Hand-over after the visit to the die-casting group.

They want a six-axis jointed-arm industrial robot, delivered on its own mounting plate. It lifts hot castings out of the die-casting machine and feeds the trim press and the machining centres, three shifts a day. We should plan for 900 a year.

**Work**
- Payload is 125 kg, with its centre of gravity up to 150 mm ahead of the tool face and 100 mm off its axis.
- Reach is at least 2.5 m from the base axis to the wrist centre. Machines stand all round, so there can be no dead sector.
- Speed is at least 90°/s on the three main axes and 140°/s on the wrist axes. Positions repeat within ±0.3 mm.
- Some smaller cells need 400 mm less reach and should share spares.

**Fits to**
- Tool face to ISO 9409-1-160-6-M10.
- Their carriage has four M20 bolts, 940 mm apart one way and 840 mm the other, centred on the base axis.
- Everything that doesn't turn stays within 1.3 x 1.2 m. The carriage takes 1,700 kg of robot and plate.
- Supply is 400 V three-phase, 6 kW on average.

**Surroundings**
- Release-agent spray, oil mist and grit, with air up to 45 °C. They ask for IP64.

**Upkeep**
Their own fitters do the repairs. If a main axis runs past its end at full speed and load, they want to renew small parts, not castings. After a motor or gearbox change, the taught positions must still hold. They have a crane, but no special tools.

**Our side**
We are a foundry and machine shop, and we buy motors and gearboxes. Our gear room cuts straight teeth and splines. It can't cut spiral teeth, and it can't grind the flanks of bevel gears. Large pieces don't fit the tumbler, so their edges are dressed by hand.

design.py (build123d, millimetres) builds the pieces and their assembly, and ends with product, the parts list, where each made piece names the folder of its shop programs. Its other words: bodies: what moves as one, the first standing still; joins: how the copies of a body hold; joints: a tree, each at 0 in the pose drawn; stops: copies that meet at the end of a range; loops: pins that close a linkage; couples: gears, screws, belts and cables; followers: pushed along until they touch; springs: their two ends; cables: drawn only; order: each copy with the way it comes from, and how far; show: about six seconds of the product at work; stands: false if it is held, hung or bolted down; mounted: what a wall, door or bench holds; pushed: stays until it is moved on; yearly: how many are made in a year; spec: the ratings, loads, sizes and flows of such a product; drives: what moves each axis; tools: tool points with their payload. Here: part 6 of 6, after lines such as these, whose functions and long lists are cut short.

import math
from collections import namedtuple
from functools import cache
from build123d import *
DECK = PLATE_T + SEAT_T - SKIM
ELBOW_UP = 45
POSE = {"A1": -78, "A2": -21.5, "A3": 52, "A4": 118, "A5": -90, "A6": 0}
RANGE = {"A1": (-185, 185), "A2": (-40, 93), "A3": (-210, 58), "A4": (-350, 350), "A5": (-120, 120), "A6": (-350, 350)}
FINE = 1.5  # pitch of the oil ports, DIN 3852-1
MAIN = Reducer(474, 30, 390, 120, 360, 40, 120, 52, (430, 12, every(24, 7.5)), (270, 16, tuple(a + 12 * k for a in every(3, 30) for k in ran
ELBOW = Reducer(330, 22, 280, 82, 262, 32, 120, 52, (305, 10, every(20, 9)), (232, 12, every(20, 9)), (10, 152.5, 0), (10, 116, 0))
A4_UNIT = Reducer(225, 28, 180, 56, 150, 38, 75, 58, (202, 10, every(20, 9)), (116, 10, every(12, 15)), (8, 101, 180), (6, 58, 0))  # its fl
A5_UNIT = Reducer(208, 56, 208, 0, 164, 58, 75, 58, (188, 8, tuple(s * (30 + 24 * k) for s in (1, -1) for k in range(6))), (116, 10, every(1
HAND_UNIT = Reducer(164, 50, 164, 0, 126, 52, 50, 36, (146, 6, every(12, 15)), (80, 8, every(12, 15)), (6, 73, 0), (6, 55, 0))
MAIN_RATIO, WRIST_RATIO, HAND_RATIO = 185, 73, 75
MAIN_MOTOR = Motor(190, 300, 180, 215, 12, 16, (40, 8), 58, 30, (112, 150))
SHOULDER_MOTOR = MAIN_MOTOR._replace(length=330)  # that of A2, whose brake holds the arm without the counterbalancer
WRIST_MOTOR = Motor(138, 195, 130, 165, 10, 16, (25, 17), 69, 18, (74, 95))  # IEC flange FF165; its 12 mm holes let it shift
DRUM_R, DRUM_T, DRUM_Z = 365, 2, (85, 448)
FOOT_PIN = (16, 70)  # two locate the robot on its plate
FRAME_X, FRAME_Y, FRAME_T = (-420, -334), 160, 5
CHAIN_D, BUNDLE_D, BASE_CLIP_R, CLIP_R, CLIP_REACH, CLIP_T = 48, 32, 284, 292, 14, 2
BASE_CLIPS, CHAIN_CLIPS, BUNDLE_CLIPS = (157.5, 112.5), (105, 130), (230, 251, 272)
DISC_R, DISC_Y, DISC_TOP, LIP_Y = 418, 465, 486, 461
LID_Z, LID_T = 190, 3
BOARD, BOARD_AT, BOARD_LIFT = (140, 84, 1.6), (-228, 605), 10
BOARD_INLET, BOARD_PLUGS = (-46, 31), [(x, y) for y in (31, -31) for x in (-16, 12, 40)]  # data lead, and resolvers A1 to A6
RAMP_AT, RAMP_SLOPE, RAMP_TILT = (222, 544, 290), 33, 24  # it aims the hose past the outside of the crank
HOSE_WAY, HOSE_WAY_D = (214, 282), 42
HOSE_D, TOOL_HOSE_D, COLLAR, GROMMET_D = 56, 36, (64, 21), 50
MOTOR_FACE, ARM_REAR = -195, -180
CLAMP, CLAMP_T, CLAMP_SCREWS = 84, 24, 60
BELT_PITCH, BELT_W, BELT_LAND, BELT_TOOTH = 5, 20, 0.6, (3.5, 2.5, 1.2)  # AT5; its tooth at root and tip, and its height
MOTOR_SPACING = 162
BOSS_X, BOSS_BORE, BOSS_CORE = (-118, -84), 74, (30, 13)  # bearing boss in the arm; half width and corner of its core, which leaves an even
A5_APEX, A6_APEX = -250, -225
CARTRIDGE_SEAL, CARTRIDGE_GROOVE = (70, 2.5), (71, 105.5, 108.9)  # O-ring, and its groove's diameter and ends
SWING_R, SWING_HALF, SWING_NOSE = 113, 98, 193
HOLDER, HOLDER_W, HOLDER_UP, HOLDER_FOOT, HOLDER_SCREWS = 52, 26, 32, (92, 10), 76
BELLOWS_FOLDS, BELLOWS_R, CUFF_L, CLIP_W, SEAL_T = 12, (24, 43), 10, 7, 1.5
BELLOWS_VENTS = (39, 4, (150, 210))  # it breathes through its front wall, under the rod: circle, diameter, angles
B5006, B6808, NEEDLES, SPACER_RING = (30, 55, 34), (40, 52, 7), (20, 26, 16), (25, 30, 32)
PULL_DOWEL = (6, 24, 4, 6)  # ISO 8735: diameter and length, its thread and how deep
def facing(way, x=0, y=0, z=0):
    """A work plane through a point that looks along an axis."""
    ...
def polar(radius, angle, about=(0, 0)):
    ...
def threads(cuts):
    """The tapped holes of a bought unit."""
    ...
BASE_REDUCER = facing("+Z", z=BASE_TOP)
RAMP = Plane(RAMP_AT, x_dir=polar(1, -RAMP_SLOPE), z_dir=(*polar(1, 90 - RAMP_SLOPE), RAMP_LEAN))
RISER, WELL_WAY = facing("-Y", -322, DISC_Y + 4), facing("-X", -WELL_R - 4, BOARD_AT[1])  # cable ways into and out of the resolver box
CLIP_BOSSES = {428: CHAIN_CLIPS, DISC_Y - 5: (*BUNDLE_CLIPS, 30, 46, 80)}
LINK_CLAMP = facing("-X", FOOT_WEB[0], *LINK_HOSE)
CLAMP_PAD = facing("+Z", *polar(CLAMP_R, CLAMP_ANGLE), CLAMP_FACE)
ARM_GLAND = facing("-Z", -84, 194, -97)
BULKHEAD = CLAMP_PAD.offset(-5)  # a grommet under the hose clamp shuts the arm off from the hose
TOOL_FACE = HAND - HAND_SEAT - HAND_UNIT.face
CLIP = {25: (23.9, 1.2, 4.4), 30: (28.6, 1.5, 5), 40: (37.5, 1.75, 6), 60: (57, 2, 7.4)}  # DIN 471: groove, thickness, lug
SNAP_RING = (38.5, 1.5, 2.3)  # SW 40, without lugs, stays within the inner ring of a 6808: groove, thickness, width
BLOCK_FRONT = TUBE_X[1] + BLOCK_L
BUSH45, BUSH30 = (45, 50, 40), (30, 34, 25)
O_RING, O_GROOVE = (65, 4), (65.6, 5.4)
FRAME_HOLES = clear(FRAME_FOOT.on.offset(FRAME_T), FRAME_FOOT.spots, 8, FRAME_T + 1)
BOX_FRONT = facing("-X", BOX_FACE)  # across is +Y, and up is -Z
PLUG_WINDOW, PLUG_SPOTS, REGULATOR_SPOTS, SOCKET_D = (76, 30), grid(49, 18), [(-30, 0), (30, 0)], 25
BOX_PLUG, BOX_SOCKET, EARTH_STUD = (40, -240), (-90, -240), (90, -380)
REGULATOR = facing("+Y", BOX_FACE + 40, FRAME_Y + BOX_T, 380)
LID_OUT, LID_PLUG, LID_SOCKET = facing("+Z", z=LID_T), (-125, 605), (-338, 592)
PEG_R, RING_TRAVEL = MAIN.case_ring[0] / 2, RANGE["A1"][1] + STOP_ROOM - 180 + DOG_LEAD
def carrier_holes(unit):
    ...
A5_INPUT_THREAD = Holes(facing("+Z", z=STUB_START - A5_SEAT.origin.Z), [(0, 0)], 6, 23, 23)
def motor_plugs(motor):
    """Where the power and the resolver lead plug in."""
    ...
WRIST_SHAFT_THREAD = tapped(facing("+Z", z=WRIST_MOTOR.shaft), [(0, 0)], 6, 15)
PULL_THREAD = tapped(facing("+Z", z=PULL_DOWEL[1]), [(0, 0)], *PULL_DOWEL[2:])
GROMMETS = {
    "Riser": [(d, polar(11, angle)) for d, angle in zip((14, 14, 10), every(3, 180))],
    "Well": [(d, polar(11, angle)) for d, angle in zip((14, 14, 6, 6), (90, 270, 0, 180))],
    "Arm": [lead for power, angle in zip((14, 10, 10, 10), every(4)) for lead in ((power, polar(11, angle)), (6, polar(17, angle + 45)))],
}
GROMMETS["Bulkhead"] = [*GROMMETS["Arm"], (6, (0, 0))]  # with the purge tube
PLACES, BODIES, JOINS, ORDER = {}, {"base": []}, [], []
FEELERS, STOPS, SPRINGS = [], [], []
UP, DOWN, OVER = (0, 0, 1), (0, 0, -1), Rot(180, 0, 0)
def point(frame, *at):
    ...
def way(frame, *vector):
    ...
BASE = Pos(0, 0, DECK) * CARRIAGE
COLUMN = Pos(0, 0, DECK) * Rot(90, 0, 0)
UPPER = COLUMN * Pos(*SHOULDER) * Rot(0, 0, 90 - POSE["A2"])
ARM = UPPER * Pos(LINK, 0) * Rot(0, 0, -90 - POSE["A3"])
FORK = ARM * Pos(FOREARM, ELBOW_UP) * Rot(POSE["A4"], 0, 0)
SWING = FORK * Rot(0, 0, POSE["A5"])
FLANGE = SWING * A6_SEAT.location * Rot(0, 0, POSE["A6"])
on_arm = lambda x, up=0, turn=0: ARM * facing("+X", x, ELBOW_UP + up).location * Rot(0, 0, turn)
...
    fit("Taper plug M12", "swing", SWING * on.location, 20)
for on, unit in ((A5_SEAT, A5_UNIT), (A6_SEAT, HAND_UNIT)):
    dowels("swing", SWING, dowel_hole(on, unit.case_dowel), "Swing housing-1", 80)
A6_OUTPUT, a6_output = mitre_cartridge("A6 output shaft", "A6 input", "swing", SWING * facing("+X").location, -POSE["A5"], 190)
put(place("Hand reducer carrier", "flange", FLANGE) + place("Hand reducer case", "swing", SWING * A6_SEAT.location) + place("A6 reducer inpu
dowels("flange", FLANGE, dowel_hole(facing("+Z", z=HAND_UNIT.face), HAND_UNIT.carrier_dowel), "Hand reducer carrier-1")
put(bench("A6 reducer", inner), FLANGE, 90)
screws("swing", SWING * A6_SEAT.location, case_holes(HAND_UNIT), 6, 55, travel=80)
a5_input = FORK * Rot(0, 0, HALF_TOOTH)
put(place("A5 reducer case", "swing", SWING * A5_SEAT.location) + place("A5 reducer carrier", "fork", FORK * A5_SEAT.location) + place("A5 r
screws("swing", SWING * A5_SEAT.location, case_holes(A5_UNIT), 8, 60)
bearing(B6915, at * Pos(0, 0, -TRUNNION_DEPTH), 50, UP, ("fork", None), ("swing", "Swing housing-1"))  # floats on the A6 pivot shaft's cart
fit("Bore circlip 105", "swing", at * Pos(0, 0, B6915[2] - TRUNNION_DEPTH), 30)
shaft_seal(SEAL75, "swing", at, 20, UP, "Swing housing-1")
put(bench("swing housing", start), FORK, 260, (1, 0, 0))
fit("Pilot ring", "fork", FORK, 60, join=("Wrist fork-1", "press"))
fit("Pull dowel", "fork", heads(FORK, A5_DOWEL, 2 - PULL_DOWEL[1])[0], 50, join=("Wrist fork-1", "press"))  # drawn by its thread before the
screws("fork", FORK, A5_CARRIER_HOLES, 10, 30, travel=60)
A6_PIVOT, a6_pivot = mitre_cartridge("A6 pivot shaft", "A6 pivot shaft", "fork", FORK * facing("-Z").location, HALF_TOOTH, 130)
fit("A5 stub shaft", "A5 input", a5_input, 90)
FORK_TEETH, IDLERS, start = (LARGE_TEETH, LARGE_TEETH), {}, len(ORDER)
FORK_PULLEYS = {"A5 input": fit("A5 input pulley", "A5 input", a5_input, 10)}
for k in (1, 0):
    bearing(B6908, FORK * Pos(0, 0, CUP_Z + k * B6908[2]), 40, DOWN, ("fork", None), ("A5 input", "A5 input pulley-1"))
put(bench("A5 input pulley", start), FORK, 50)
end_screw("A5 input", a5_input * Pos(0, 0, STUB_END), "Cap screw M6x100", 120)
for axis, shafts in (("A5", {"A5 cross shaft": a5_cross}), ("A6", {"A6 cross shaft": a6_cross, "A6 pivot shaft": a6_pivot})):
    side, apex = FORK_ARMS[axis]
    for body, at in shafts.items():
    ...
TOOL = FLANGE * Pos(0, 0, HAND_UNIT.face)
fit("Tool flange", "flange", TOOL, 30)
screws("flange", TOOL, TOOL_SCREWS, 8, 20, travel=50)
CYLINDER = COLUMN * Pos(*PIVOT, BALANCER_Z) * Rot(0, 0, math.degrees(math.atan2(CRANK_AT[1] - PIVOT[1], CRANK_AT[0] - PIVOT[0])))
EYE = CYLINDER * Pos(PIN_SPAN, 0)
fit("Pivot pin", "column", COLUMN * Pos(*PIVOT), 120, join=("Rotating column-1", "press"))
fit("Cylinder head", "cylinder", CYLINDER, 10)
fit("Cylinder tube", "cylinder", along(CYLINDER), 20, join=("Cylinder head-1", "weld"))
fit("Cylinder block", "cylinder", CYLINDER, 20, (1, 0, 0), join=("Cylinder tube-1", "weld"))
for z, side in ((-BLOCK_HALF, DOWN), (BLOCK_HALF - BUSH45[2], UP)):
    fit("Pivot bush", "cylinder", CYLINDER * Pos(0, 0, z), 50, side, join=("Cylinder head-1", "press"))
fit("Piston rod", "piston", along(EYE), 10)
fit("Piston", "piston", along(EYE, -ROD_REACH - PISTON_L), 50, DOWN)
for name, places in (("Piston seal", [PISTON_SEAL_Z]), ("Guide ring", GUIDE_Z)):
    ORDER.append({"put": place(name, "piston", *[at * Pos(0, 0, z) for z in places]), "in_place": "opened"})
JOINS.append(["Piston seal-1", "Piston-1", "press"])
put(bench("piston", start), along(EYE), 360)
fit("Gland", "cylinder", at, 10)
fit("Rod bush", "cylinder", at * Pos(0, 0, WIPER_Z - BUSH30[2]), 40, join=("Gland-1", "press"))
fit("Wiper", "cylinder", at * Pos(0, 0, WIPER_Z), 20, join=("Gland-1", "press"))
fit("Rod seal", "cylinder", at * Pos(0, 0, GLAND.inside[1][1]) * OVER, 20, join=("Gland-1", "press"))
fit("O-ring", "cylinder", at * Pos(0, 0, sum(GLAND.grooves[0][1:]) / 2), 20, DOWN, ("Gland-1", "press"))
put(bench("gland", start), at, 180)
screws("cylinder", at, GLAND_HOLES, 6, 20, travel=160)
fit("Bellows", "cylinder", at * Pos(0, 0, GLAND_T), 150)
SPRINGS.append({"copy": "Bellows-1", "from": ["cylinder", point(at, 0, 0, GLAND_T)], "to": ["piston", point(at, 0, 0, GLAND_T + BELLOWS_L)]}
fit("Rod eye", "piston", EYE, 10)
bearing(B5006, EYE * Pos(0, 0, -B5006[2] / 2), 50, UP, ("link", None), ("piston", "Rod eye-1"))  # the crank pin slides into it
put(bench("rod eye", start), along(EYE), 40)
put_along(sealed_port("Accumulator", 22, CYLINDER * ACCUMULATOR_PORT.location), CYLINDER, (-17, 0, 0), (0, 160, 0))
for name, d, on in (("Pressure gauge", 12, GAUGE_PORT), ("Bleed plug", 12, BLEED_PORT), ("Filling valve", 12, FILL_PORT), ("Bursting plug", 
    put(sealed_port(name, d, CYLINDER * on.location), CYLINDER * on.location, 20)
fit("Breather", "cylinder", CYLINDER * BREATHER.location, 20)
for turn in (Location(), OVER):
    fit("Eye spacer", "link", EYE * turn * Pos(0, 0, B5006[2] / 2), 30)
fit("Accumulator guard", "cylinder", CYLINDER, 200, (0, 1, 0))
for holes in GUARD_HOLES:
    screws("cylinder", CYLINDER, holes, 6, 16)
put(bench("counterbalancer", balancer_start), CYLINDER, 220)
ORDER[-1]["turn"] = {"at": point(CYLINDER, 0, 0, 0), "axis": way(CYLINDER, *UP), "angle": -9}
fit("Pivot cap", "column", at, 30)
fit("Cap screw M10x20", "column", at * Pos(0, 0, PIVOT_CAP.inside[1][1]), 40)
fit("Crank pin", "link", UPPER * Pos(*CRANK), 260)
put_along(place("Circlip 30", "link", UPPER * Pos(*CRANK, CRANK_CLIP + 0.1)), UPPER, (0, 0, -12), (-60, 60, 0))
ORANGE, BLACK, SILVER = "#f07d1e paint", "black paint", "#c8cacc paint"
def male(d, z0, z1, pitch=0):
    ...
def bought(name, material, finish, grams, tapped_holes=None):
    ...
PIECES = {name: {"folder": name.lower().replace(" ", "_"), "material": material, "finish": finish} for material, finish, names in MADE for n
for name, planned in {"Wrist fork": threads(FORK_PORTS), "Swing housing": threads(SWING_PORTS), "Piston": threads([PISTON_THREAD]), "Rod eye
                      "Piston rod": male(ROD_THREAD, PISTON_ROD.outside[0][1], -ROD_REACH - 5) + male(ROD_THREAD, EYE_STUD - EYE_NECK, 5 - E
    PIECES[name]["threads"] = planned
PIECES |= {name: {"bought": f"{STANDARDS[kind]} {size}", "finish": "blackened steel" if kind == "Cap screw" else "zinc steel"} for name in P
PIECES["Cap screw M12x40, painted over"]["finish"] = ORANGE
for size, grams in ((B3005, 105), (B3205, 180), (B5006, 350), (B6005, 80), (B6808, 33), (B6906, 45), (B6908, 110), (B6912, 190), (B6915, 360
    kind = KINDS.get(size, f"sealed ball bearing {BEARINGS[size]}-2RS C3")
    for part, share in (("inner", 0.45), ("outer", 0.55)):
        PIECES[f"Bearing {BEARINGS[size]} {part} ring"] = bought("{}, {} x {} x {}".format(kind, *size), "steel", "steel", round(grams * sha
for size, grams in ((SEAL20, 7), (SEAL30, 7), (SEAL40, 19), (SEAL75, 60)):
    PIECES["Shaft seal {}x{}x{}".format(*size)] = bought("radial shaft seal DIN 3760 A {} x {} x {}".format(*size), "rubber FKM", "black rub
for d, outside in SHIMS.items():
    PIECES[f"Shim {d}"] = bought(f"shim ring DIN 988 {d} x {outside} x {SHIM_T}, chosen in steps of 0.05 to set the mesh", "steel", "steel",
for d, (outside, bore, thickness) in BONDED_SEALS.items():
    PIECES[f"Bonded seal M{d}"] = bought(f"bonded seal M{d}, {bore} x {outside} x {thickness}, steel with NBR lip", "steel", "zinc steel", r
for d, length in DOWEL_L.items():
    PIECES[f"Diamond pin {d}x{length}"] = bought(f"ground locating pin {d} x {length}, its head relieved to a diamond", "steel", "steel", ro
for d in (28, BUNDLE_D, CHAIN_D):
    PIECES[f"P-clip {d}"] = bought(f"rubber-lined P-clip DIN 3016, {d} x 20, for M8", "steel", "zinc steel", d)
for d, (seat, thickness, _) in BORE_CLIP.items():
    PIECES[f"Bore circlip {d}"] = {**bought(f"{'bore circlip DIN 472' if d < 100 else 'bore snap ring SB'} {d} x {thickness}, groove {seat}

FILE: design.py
for d, (seat, thickness, _) in CLIP.items():
    PIECES[f"Circlip {d}"] = {**bought(f"shaft circlip DIN 471 {d} x {thickness}, groove {seat} x {thickness + 0.1:g}", "spring steel", "blackened steel", round(d * thickness / 12)), "flexible": True}
PIECES["Snap ring 40"] = {**bought(f"shaft snap ring SW {B6808[0]} x {SNAP_RING[1]}, groove {SNAP_RING[0]} x {SNAP_RING[1] + 0.1:g}", "spring steel", "blackened steel", 3), "flexible": True}
for name, size in (("Pivot bush", BUSH45), ("Rod bush", BUSH30)):
    PIECES[name] = bought("wrapped composite bush {:.0f} x {:.0f} x {:.0f}".format(*size), "steel", "steel", round((size[1] ** 2 - size[0] ** 2) * size[2] / 170))
for name, length in (("A4 motor belt", 525), ("A5 motor belt", 525), ("A5 fork belt", 740), ("A6 fork belt", 690)):
    PIECES[name] = {**bought(f"polyurethane timing belt {BELT_W} AT5 GEN III / {length}, steel cords", "TPU", "black rubber", round(length * 0.068)), "flexible": True}
MAIN_NAME = f"cycloidal reducer {MAIN_RATIO}:1, 5300 N m rated, 14000 N m peak, sealed, with its own angular-contact main bearings for 25 kN m"
ELBOW_NAME = f"cycloidal reducer {MAIN_RATIO}:1, 3900 N m rated, 7800 N m peak, sealed, with its own angular-contact main bearings for 9 kN m"
A4_NAME = f"hollow cycloidal reducer {WRIST_RATIO}:1, 225 x 94, 900 N m rated, 1800 N m peak, sealed, with its own main bearings for 2.5 kN m"
A5_NAME = f"cycloidal reducer {WRIST_RATIO}:1, 208 x 58, 900 N m rated, 1800 N m peak, sealed, with its own main bearings for 2.5 kN m"
HAND_NAME = f"cycloidal reducer {HAND_RATIO}:1, 500 N m rated, 1000 N m peak, sealed, with its own main bearings for 1.7 kN m"
MAIN_SERVO = "AC servo motor 400 V, 36 N m, 90 N m peak, 3100 rpm, 24 A, with resolver and 24 V holding brake 36 N m"
SHOULDER_SERVO = "AC servo motor 400 V, 36 N m, 90 N m peak, 3100 rpm, 24 A, with resolver and 24 V holding brake 72 N m"
WRIST_SERVO = "AC servo motor 400 V, 11 N m, 28 N m peak, 3100 rpm, 8 A, with resolver and 24 V holding brake 12 N m"
PIECES |= {
    "Main reducer case": bought(MAIN_NAME, "steel", "black paint", 30000),
    "Main reducer carrier": bought(MAIN_NAME, "steel", "steel", 66000, threads([carrier_holes(MAIN)])),
    "A1 reducer input": bought(MAIN_NAME, "steel", "steel", 2200),
    "A2 reducer input": bought(MAIN_NAME, "steel", "steel", 2300),
    "Elbow reducer case": bought(ELBOW_NAME, "steel", ORANGE, 11000),
    "Elbow reducer carrier": bought(ELBOW_NAME, "steel", "steel", 31000, threads([carrier_holes(ELBOW)])),
    "A3 reducer input": bought(ELBOW_NAME, "steel", "steel", 950),
    "A4 reducer case": bought(A4_NAME, "steel", SILVER, 8200),
    "A4 reducer carrier": bought(A4_NAME, "steel", "steel", 9000, threads([carrier_holes(A4_UNIT)])),
    "A4 reducer input": bought(A4_NAME, "steel", "steel", 760),
    "A5 reducer case": bought(A5_NAME, "steel", "steel", 5500),
    "A5 reducer carrier": bought(A5_NAME, "steel", "steel", 7300, threads([carrier_holes(A5_UNIT)])),
    "A5 reducer input": bought(A5_NAME, "steel", "steel", 950, threads([A5_INPUT_THREAD])),
    "Hand reducer case": bought(HAND_NAME, "steel", "steel", 3100),
    "Hand reducer carrier": bought(HAND_NAME, "steel", "steel", 3700, threads([carrier_holes(HAND_UNIT)])),
    "A6 reducer input": bought(HAND_NAME, "steel", "steel", 380),
    "Main motor": bought(MAIN_SERVO, "steel", BLACK, 22000),
    "Main motor rotor": bought(MAIN_SERVO, "steel", "steel", 9000),
    "Shoulder motor": bought(SHOULDER_SERVO, "steel", BLACK, 24000),
    "Shoulder motor rotor": bought(SHOULDER_SERVO, "steel", "steel", 9600),
    "Wrist motor": bought(WRIST_SERVO, "steel", BLACK, 7800),
    "Wrist motor rotor": bought(WRIST_SERVO, "steel", "steel", 3000, threads([WRIST_SHAFT_THREAD])),
    "Standoff": {"bought": f"STANDOFF M3x{BOARD_LIFT}"},
    "O-ring": {"bought": "ORING {}x{}".format(*O_RING), "material": "rubber NBR"},
    "Cartridge O-ring": {"bought": "ORING {}x{}".format(*CARTRIDGE_SEAL), "material": "rubber FKM"},
    "Spacer ring": bought("hardened and ground ring IR {} x {} x {}".format(*SPACER_RING), "steel", "steel", 54),
    "Pull dowel": bought("hardened pull dowel ISO 8735 {} m6 x {}, with air flat and thread M{}".format(*PULL_DOWEL), "steel", "steel", 5, threads([PULL_THREAD])),
    "Rod seal": bought("hydraulic rod seal 30 x 40 x 7, polyurethane u-cup, 400 bar", "TPU", "blue plastic", 4),
    "Piston seal": bought("hydraulic piston seal 70 x 60 x 7, polyurethane u-cup, 400 bar", "TPU", "blue plastic", 7),
    "Guide ring": {**bought("slit piston guide ring 70 x 67 x 9.7, filled PTFE", "PTFE", "brown plastic", 9), "flexible": True},
    "Wiper": bought("rod wiper 30 x 40 x 5 / 8, polyurethane in a steel case", "TPU", "blue plastic", 8),
    "Needle bearing": bought("sealed drawn-cup needle roller bearing HK 2016-2RS, {} x {} x {}".format(*NEEDLES), "steel", "steel", 15),
    "Relieved dowel": bought("ground locating pin {} x {} with collar, its head relieved to a diamond".format(*FOOT_PIN), "steel", "steel", 95),
    "Flange bolt": bought("hexagon flange bolt DIN 6921 M10 x 40, 10.9", "steel", "zinc steel", 38, male(10, 0, -40)),
    "Bellows": bought(f"rod bellows 86 across, cuffs 52 and 30 with two stepless ear clips, {BELLOWS_FOLDS} folds, two {BELLOWS_VENTS[1]} mm vents, 75 to 340 long", "rubber CR", "black rubber", 175),
    "Accumulator": bought("diaphragm accumulator 3.5 l, 250 bar, nitrogen precharge 50 bar, port M22 x 1.5", "steel", BLACK, 10500, male(22, 0, -16, FINE)),
    "Pressure gauge": bought("pressure gauge 63 mm, 0 to 160 bar, back entry M12 x 1.5", "stainless steel 304", "white plastic", 210, male(12, 0, -11, FINE)),
    **{f"{name} grommet": bought(f"slit multi-cable grommet {GROMMET_D} for {len(leads)} leads", "rubber NBR", "black rubber", 30) for name, leads in GROMMETS.items()},
    "Hose collar": bought(f"slit rubber collar for corrugated hose {HOSE_D}", "rubber NBR", "black rubber", 22),
    "Breather": bought("sintered breather plug M12 x 1.5", "brass", "zinc steel", 35, male(12, 0, -10, FINE)),
    "Taper plug M12": bought("screw plug DIN 906 M12 x 1.5 with taper thread and sealing coat", "steel", "zinc steel", 7, male(12, 0, -10, FINE)),
    "Bleed plug": bought("screw plug DIN 908 M12 x 1.5", "steel", "zinc steel", 12, male(12, 0, -12, FINE)),
    "Filling valve": bought("hydraulic test and filling coupling M12 x 1.5 with check valve and cap, 400 bar", "steel", "zinc steel", 60, male(12, 0, -12, FINE)),
    "Bursting plug": bought("screw plug M16 x 1.5 with bursting disc, 150 bar", "steel", "zinc steel", 22, male(16, 0, -12, FINE)),
    "Power plug": bought("heavy-duty keyed modular connector, size 48 B, bulkhead housing and hood with M50 entry, 690 V, 9 poles 70 A, 9 poles 40 A, 12 poles 16 A and earth, IP65", "aluminium", "grey paint", 1900),
    "Hooded plug": bought("heavy-duty keyed connector, bulkhead housing with insert and hood, 24 poles, 10 A a pole, IP65", "aluminium", "grey paint", 480),
    "Round socket": bought("keyed circular connector M25, 17 poles, socket with plug, IP67", "brass", "nickel", 120, [{"male": True, "d": SOCKET_D, "pitch": 1.5, "from": [0, 0, 0], "to": [0, 0, -14]}]),
    "Lock nut M25": bought("lock nut M25 x 1.5", "brass", "nickel", 18, [{"male": False, "d": SOCKET_D, "pitch": 1.5, "from": [0, 0, 0], "to": [0, 0, 6]}]),
    "Purge regulator": bought("air filter regulator, 6 bar to 0.1 bar", "aluminium", "grey paint", 450),
}


def hinge(name, on, moves, frame, axis=UP):
    limits = {"range": [end - POSE[name] for end in RANGE[name]]} if name in RANGE else {}
    return {"name": name, "type": "hinge", "on": on, "moves": moves, "at": point(frame, 0, 0, 0), "axis": way(frame, *axis), **limits}


def spindle(body, on, frame):
    return hinge(body, on, body, frame)


def reduced(rotor, axis, ratio, *between):
    return {"follows": rotor, "drive": axis, "ratio": ratio, "between": list(between), "unit": True}


def belted(follower, driver, belt, *between):
    return {"follows": follower, "drive": driver, "between": list(between), "belt": belt + "-1"}


def mitred(follower, driver, *between):
    return {"follows": follower, "drive": driver, "ratio": -1, "between": list(between)}


def drive(axis, motor, rated, peak, speed, coupled=None):
    size, number = motor
    return {"joint": axis, "by": [f"{size} motor-{number}", f"{size} motor rotor-{number}"], "rated": rated, "peak": peak, "speed": speed, "brake": True, **({"with": coupled} if coupled else {})}


def via(body, frame, at, heading):
    return [body, point(frame, *at), way(frame, *Vector(heading).normalized())]


def cable(d, finish, *through):
    return {"d": d, "finish": finish, "through": list(through)}


def round_drum(body, angle, radius, z, turn):
    """A point of a lead that runs round the axis of A1, clockwise if turn is -1."""
    return via(body, BASE if body == "base" else Pos(0, 0, DECK), (*polar(radius, angle), z), (*polar(1, angle + 90 * turn), 0))


def into_chain(out, up):
    return round_drum("base", CHAIN_MOUTHS[0], BASE_CHAIN_R + out, CHAIN_Z[0] + up, -1)


def from_chain(out, up):
    return round_drum("column", CHAIN_MOUTHS[1], CHAIN_R + out, CHAIN_Z[1] + up, 1)


def under_disc(out):
    """From the chain through the three clips under the disc."""
    radius, z = CLIP_R + CLIP_REACH + BUNDLE_D / 2 + out, DISC_Y - 5 - CLIP_T - BUNDLE_D / 2
    return [round_drum("column", 185, radius, CHAIN_Z[1], 1), *(round_drum("column", angle, radius, z, 1) for angle in (*BUNDLE_CLIPS, 296))]


def into(body, frame, plug):
    """The last stretch of a lead, into a motor's plug."""
    return via(body, frame * plug.location, (0, 0, 30), DOWN)


def grommet(name, lead, body, frame, heading=DOWN):
    """Both mouths of one lead's hole."""
    return [via(body, frame, (*GROMMETS[name][lead][1], z), heading) for z in (6, -14)[:: -heading[2]]]


def arm_leads():
    """The power and resolver leads of A3 to A6, from the end of the hose through the arm's left wall."""
    motors = [(A3_MOTOR, MAIN_MOTOR, (-110, 120, -440)), *((on_arm(MOTOR_FACE, up, 180), WRIST_MOTOR, (-220, ELBOW_UP + 120 + 0.4 * up, -190)) for up, _, _ in WRIST_MOTORS.values())]
    for k, (d, (u, v)) in enumerate(GROMMETS["Arm"]):
        frame, motor, (x, y, z) = motors[k // 2]
        yield cable(d, (POWER, SIGNAL)[k % 2], *grommet("Bulkhead", k, "arm", ARM * BULKHEAD.location), via("arm", ARM * CLAMP_PAD.location, (u, v, -56), DOWN), via("arm", ARM, (130 + u, 135, 10 + v), (-1, 0.3, -0.2)), *grommet("Arm", k, "arm", ARM * ARM_GLAND.location, UP),
                    via("arm", ARM, (x + u, y + v, z), (0.2, -0.6, -1) if motor == MAIN_MOTOR else (-1, -0.6, 0)), into("arm", frame, motor_plugs(motor)[k % 2]))


POWER, SIGNAL, EARTH = "black rubber", "dark green rubber", "#9ac01e plastic"
POWER_PLUG, RESOLVER_PLUG = motor_plugs(MAIN_MOTOR)
SHOULDER_PLUGS = motor_plugs(SHOULDER_MOTOR)
in_box = lambda at, heading: via("base", BASE * BOX_FRONT.location, at, heading)
from_plug = lambda u, v=0: in_box((BOX_PLUG[0] + u, BOX_PLUG[1] + v, -12), DOWN)
from_board = lambda plug, heading=UP: via("column", BOARD_FRAME, (*plug, BOARD[2]), heading)
on_column = lambda at, heading: via("column", COLUMN, at, heading)
riser = lambda lead: grommet("Riser", lead, "column", COLUMN * RISER.location)
well = lambda lead: grommet("Well", lead, "column", COLUMN * WELL_WAY.location)
into_hose = lambda u, v: [on_column((HOSE_WAY[0] + u, y, HOSE_WAY[1] + v), (lean, 1, 0)) for y, lean in ((DISC_Y, 0.4), (RAMP_AT[1] - 14, 0))]
# The chain lies round the base, folds upward at a radius of 145, and runs back along the drum's wall. Its length serves the whole range of A1.
BASE_CHAIN_R, CHAIN_R = (r + CLIP_REACH + CHAIN_D / 2 for r in (BASE_CLIP_R, CLIP_R))
CHAIN_MOUTHS, CHAIN_FOLD = (BASE_CLIPS[0] + 3, CHAIN_CLIPS[1] + 3), -32
CHAIN_Z = (DRUM_Z[0] + CLIP_T + CHAIN_D / 2, min(CLIP_BOSSES) - CLIP_T - CHAIN_D / 2)
CHAIN = [*(round_drum("base", angle, BASE_CHAIN_R, CHAIN_Z[0], -1) for angle in (CHAIN_MOUTHS[0], 135, BASE_CLIPS[1], 77, 42, 6, CHAIN_FOLD)), via("base", BASE, (*polar(CHAIN_R + 5, CHAIN_FOLD - 26), sum(CHAIN_Z) / 2), UP),
         round_drum("base", CHAIN_FOLD, CHAIN_R, CHAIN_Z[1], 1), *(round_drum("column", angle, CHAIN_R, CHAIN_Z[1], 1) for angle in (78, CHAIN_CLIPS[0], CHAIN_MOUTHS[1]))]
through_frame = lambda y, z: via("base", BASE, (FRAME_X[0] + 10, y, z), (1, 0, -0.7))
# Supply rails; their sources, the drives, their fuses and the stop circuit are in the control cabinet.
#   Motor power, 400 V three-phase from six drives: A1 to A3 24 A rated and 64 A peak on 4 mm2, A4 to A6 8 A and 20 A on 1.5 mm2.
#   Brakes, 24 V 7 A from the cabinet's brake output: a pair in each motor's power lead. The stop button drops both rails.
#   Earth: a core in each power lead, and a wire from the power plug over the box's stud to the base.
#   Resolver board, 24 V 0.3 A and two data pairs: the data lead. The board excites the six resolvers and reads them and the winding sensors.
#   A1 and A2 have their leads from the power plug on the base and from the board; A3 to A6 have theirs in the large hose.
#   The resolver leads of A3 and A4 leave the resolver box by its round socket, those of A5 and A6 by its hooded plug.
#   Purge air, 0.1 bar: a tube from the regulator, which runs on in the large hose and through the bulkhead grommet into the arm housing.
CABLES = [
    cable(14, POWER, from_plug(24), through_frame(44, 205), into_chain(12, 7)),
    cable(14, POWER, from_plug(4), through_frame(26, 195), into_chain(12, -7)),
    cable(26, POWER, from_plug(-30), through_frame(-4, 205), into_chain(-7, 0)),
    cable(10, SIGNAL, in_box((*BOX_SOCKET, -14), DOWN), through_frame(-70, 215), into_chain(0, 17)),
    cable(6, "blue plastic", via("base", BASE * REGULATOR.location, (0, 0, 0), DOWN), via("base", BASE, (FRAME_X[0], 92, 330), (1, -0.6, -0.6)), into_chain(0, -17)),
    cable(CHAIN_D, "black plastic", *CHAIN),
    cable(14, POWER, from_chain(12, 7), *riser(0), *well(1), on_column((-114, 664, 11), (0.1, 1, 0)), on_column((-80, 830, -40), (1, 0.2, -0.4)), into("column", A1_MOTOR, POWER_PLUG)),
    cable(14, POWER, from_chain(12, -7), *riser(1), *well(0), on_column((-114, 660, -34), (0.1, 1, -0.6)), on_column((-90, 740, -110), (0.6, 1, -1)), on_column((200, 800, -470), (1, 0.2, -0.6)), into("column", A2_MOTOR, SHOULDER_PLUGS[0])),
    cable(10, SIGNAL, from_chain(0, 17), *riser(2), from_board(BOARD_INLET, DOWN)),
    cable(26, POWER, from_chain(-7, 0), *under_disc(3), *into_hose(0, -6)),
    cable(6, "blue plastic", from_chain(0, -17), *under_disc(-13), *into_hose(-16, 0)),
    cable(6, "blue plastic", *grommet("Bulkhead", -1, "arm", ARM * BULKHEAD.location), via("arm", ARM * CLAMP_PAD.location, (0, 0, -70), DOWN)),
    cable(5, EARTH, from_plug(46, -26), in_box((86, -320, -40), (0, -1, 0)), in_box((*EARTH_STUD, -4), (0, -1, 0.3))),
    cable(5, EARTH, in_box((*EARTH_STUD, -4), (-1, 0, -0.3)), via("base", BASE, (FRAME_X[0], 60, 340), (1, 0, -0.6)), via("base", BASE, (FRAME_X[0] + 26, 84, 200), DOWN), via("base", BASE * FRAME_HOLES.on.location, (*FRAME_HOLES.spots[1], 4), (0, 0.6, -1))),
    cable(6, SIGNAL, from_board(BOARD_PLUGS[0]), *well(2), on_column((-132, 656, 24), (0, 1, 0.3)), on_column((-60, 850, -20), (1, 0, -0.4)), into("column", A1_MOTOR, RESOLVER_PLUG)),
    cable(6, SIGNAL, from_board(BOARD_PLUGS[1]), *well(3), on_column((-110, 620, -60), (0, 1, -1)), on_column((-70, 730, -124), (0.6, 1, -0.8)), on_column((220, 830, -500), (1, 0.2, -0.6)), into("column", A2_MOTOR, SHOULDER_PLUGS[1])),
    *(cable(5, SIGNAL, from_board(plug), on_column((-290, 580 + 12 * k, 100), (-1, 0, 0)), via("column", LID_FRAME, (*polar(4, 180 * k, LID_SOCKET), LID_T - 14), UP)) for k, plug in enumerate(BOARD_PLUGS[2:4])),
    *(cable(5, SIGNAL, from_board(plug), on_column((-168, 630 - 12 * k, 138), (1, -0.3, 0)), via("column", LID_PLUG_FRAME, (12 - 12 * k, 0, -12), UP)) for k, plug in enumerate(BOARD_PLUGS[4:])),
    cable(14, POWER, via("column", LID_PLUG_FRAME, (60, 0, 46), (1, 0, 0)), on_column((-185, 704, 296), (-1, -0.5, 0.9)), on_column((-190, 600, 327), (0.2, -1, -0.1)), on_column((-130, 506, 347), (1, -0.1, 0.3)), on_column((-40, 502, 361), (1, 0, 0)), on_column((60, 506, 372), (1, 0.1, 0)),
          via("column", COLUMN * RAMP.location, (-40, -58, 20), (0.5, 0.2, 1)), via("column", COLUMN * RAMP.location, (0, -28, 90), (0, 0.5, 1))),
    cable(14, POWER, via("column", LID_FRAME, (*LID_SOCKET, LID_T + 42), UP), on_column((-280, 520, 296), (1, -0.6, 0.4)), on_column((-150, 502, 358), (1, 0, 0.3)), on_column((-40, 502, 375), (1, 0, 0)), on_column((64, 502, 390), (1, 0.1, 0)),
          via("column", COLUMN * RAMP.location, (-16, -62, 14), (0.4, 0.2, 1)), via("column", COLUMN * RAMP.location, (14, -26, 90), (0, 0.5, 1))),
    cable(HOSE_D, POWER, via("column", COLUMN * RAMP.location, (0, 0, 2), UP), via("column", COLUMN * RAMP.location, (0, 0, CLAMP_T + 10), UP), *(via("link", UPPER * LINK_CLAMP.location, (0, 0, z), DOWN) for z in (CLAMP_T, -20)),
          via("link", UPPER, (520, 40, 226), (1, 0, -0.05)), via("link", UPPER, (748, 28, 241), (1, 0, 0.05)), via("link", UPPER, (930, -10, 335), (0.7, -1, 0.4)), via("link", UPPER, (935, -160, 350), (-0.7, -1, -0.3)),
          via("arm", ARM * CLAMP_PAD.location, (0, 0, CLAMP_T + 18), DOWN), via("arm", ARM * CLAMP_PAD.location, (0, 0, 2), DOWN)),
    cable(TOOL_HOSE_D, POWER, via("link", UPPER * LINK_CLAMP.location, (0, 0, -20), DOWN), via("link", UPPER, (520, -50, 240), (1, 0, -0.1)), via("link", UPPER, (748, -32, 244), (1, -0.05, 0.15)),
          via("arm", ARM, (100, 160, 276), (-0.4, 1, 0)), via("arm", ARM, (10, 330, 250), (-0.8, 1, -0.3)), via("arm", ARM, (-235, 385, 85), (-0.1, -0.1, -1)), via("arm", REAR_HOLDER, (0, HOLDER_UP, 0), UP),
          via("arm", ARM, (20, 450, 0), (1, 0.5, 0)), via("arm", ARM, (300, 500, -10), (1, -0.05, 0)), via("arm", ARM, (620, 400, -35), (1, -0.55, 0)), via("arm", FRONT_HOLDER, (0, HOLDER_UP, 0), DOWN),
          via("arm", ARM, (1020, 130, -220), (0.3, -1, -0.4)), via("arm", ARM, (1090, -140, -230), (0.3, -1, 0.3)), via("arm", ARM, (1250, -260, -180), (1, 0, 0)), via("arm", ARM, (1385, -115, -240), (0.2, 1, 0)),
          via("swing", SWING, (170, 0, SWING_HALF), DOWN)),
    *arm_leads(),
]

product = {
    "name": "Six-axis industrial robot arm, 125 kg",
    "yearly": 900,
    "pieces": PIECES,

    "bodies": BODIES,
    "joins": JOINS,
    "joints": [
        hinge("A1", "base", "column", BASE * BASE_REDUCER.location),
        hinge("A2", "column", "link", A2_SEAT, DOWN),
        hinge("A3", "link", "arm", A3_SEAT, DOWN),
        hinge("A4", "arm", "fork", A4_CASE),
        hinge("A5", "fork", "swing", FORK),
        hinge("A6", "swing", "flange", FLANGE),
        spindle("A1 rotor", "column", A1_MOTOR),
        spindle("A2 rotor", "column", A2_MOTOR),
        spindle("A3 rotor", "arm", A3_MOTOR),
        spindle("A4 rotor", "arm", on_arm(MOTOR_FACE, -MOTOR_SPACING)),
        spindle("A5 rotor", "arm", on_arm(MOTOR_FACE, MOTOR_SPACING)),
        spindle("A4 shaft", "arm", on_arm(BOSS_X[0])),
        spindle("A5 shaft", "fork", FORK * facing("-X", A5_APEX).location),
        spindle("A6 shaft", "fork", FORK * facing("+X", A6_APEX).location),
        spindle("A5 cross shaft", "fork", a5_cross),
        spindle("A6 cross shaft", "fork", a6_cross),
        spindle("A5 input", "swing", a5_input),
        spindle("A6 pivot shaft", "swing", a6_pivot),
        spindle("A6 input", "swing", a6_output),
        *(spindle(body, "fork", at) for body, at in IDLERS.items()),
        {**spindle("stop ring", "base", TRAILING), "range": [-RING_TRAVEL, RING_TRAVEL]},
        hinge("balancer pivot", "column", "cylinder", CYLINDER),
        {"name": "balancer stroke", "type": "slide", "on": "cylinder", "moves": "piston", "at": point(CYLINDER, BLOCK_FRONT, 0, 0), "axis": way(CYLINDER, 1, 0, 0)},
        *FEELERS,
    ],
    "stops": STOPS,
    "springs": SPRINGS,
    "followers": [{"joint": "stop ring", "between": ["Stop ring-1", *A1_BUFFERS], "pushed": True}],
    "loops": [{"between": ["piston", "link"], "at": point(EYE, 0, 0, 0), "axis": way(EYE, *UP)}],
    # Turning A4 also turns the drives of A5 and A6, and A5 that of A6; the controller cancels this. Each train is listed on its own
    "couples": [
        reduced("A1 rotor", "A1", MAIN_RATIO, "A1 reducer input-1", "Main reducer carrier-1"),
        reduced("A2 rotor", "A2", -MAIN_RATIO, "A2 reducer input-1", "Main reducer carrier-2"),
        reduced("A3 rotor", "A3", MAIN_RATIO, "A3 reducer input-1", "Elbow reducer carrier-1"),
        reduced("A4 shaft", "A4", WRIST_RATIO, "A4 reducer input-1", "A4 reducer carrier-1"),
        belted("A4 rotor", "A4 shaft", "A4 motor belt", MOTOR_PULLEYS["A4"], "A4 shaft pulley-1"),
        reduced("A5 input", "A5", WRIST_RATIO, "A5 reducer input-1", "A5 reducer carrier-1"),
        belted("A5 cross shaft", "A5 input", "A5 fork belt", FORK_PULLEYS["A5 cross shaft"], FORK_PULLEYS["A5 input"]),
        mitred("A5 shaft", "A5 cross shaft", "A5 mitre gear-1", A5_CROSS),
        belted("A5 rotor", "A5 shaft", "A5 motor belt", MOTOR_PULLEYS["A5"], "A5 shaft pulley-1"),
        reduced("A6 input", "A6", HAND_RATIO, "A6 reducer input-1", "Hand reducer carrier-1"),
        mitred("A6 pivot shaft", "A6 input", A6_PIVOT, A6_OUTPUT),
        belted("A6 cross shaft", "A6 pivot shaft", "A6 fork belt", FORK_PULLEYS["A6 cross shaft"], FORK_PULLEYS["A6 pivot shaft"]),
        mitred("A6 shaft", "A6 cross shaft", "A6 mitre gear-1", A6_CROSS),
    ],
    # The counterbalancer gives up to 4500 N m, which leaves 4300 N m of weight and payload to A2's drive.
    "drives": [
        drive("A1", ("Main", 1), 5300, 14000, 100),
        drive("A2", ("Shoulder", 1), 5300, 14000, 100),
        drive("A3", ("Main", 2), 3900, 7800, 100),
        drive("A4", ("Wrist", 1), 900, 1800, 160),
        drive("A5", ("Wrist", 2), 900, 1800, 160, "A4"),
        drive("A6", ("Wrist", 3), 500, 1000, 240, "A4"),  # and with A5
    ],
    "tools": [{"on": "Tool flange-1", "at": point(TOOL, 0, 0, TOOL_FACE), "payload_kg": 125}],
    "cables": CABLES,
    "order": ORDER,
    "show": [
        {"move": {"A1": 45, "A2": 40, "A3": -55, "A4": 62, "A5": 164, "A6": 0}, "seconds": 1.4},
        {"move": {"A1": 45, "A2": 72, "A3": -58, "A4": 62, "A5": 135, "A6": 90}, "seconds": 0.9},
        {"move": {"A1": 45, "A2": 25, "A3": -55, "A4": 62, "A5": 179, "A6": 90}, "seconds": 0.9},
        {"move": {"A1": -60, "A2": 50, "A3": -75, "A4": -60, "A5": 50, "A6": -120}, "seconds": 1.6},
        {"move": {"A1": 0, "A2": 0, "A3": 0, "A4": 0, "A5": 0, "A6": 0}, "seconds": 1.5},
    ],
    "stands": False,
    "mounted": ["Carriage plate-1"],
    # An estimate: 975 kg for the robot, 15 kg for the extension, and 360 kg for the carriage plate
    "spec": {"grams": 1350000, "volts": 400, "watts": 6000, "ip": 64, "mates": [["Tool flange-1", "PCD 160"]], "loads": [{"in": "Cylinder tube-1", "bar": 85}]},
}
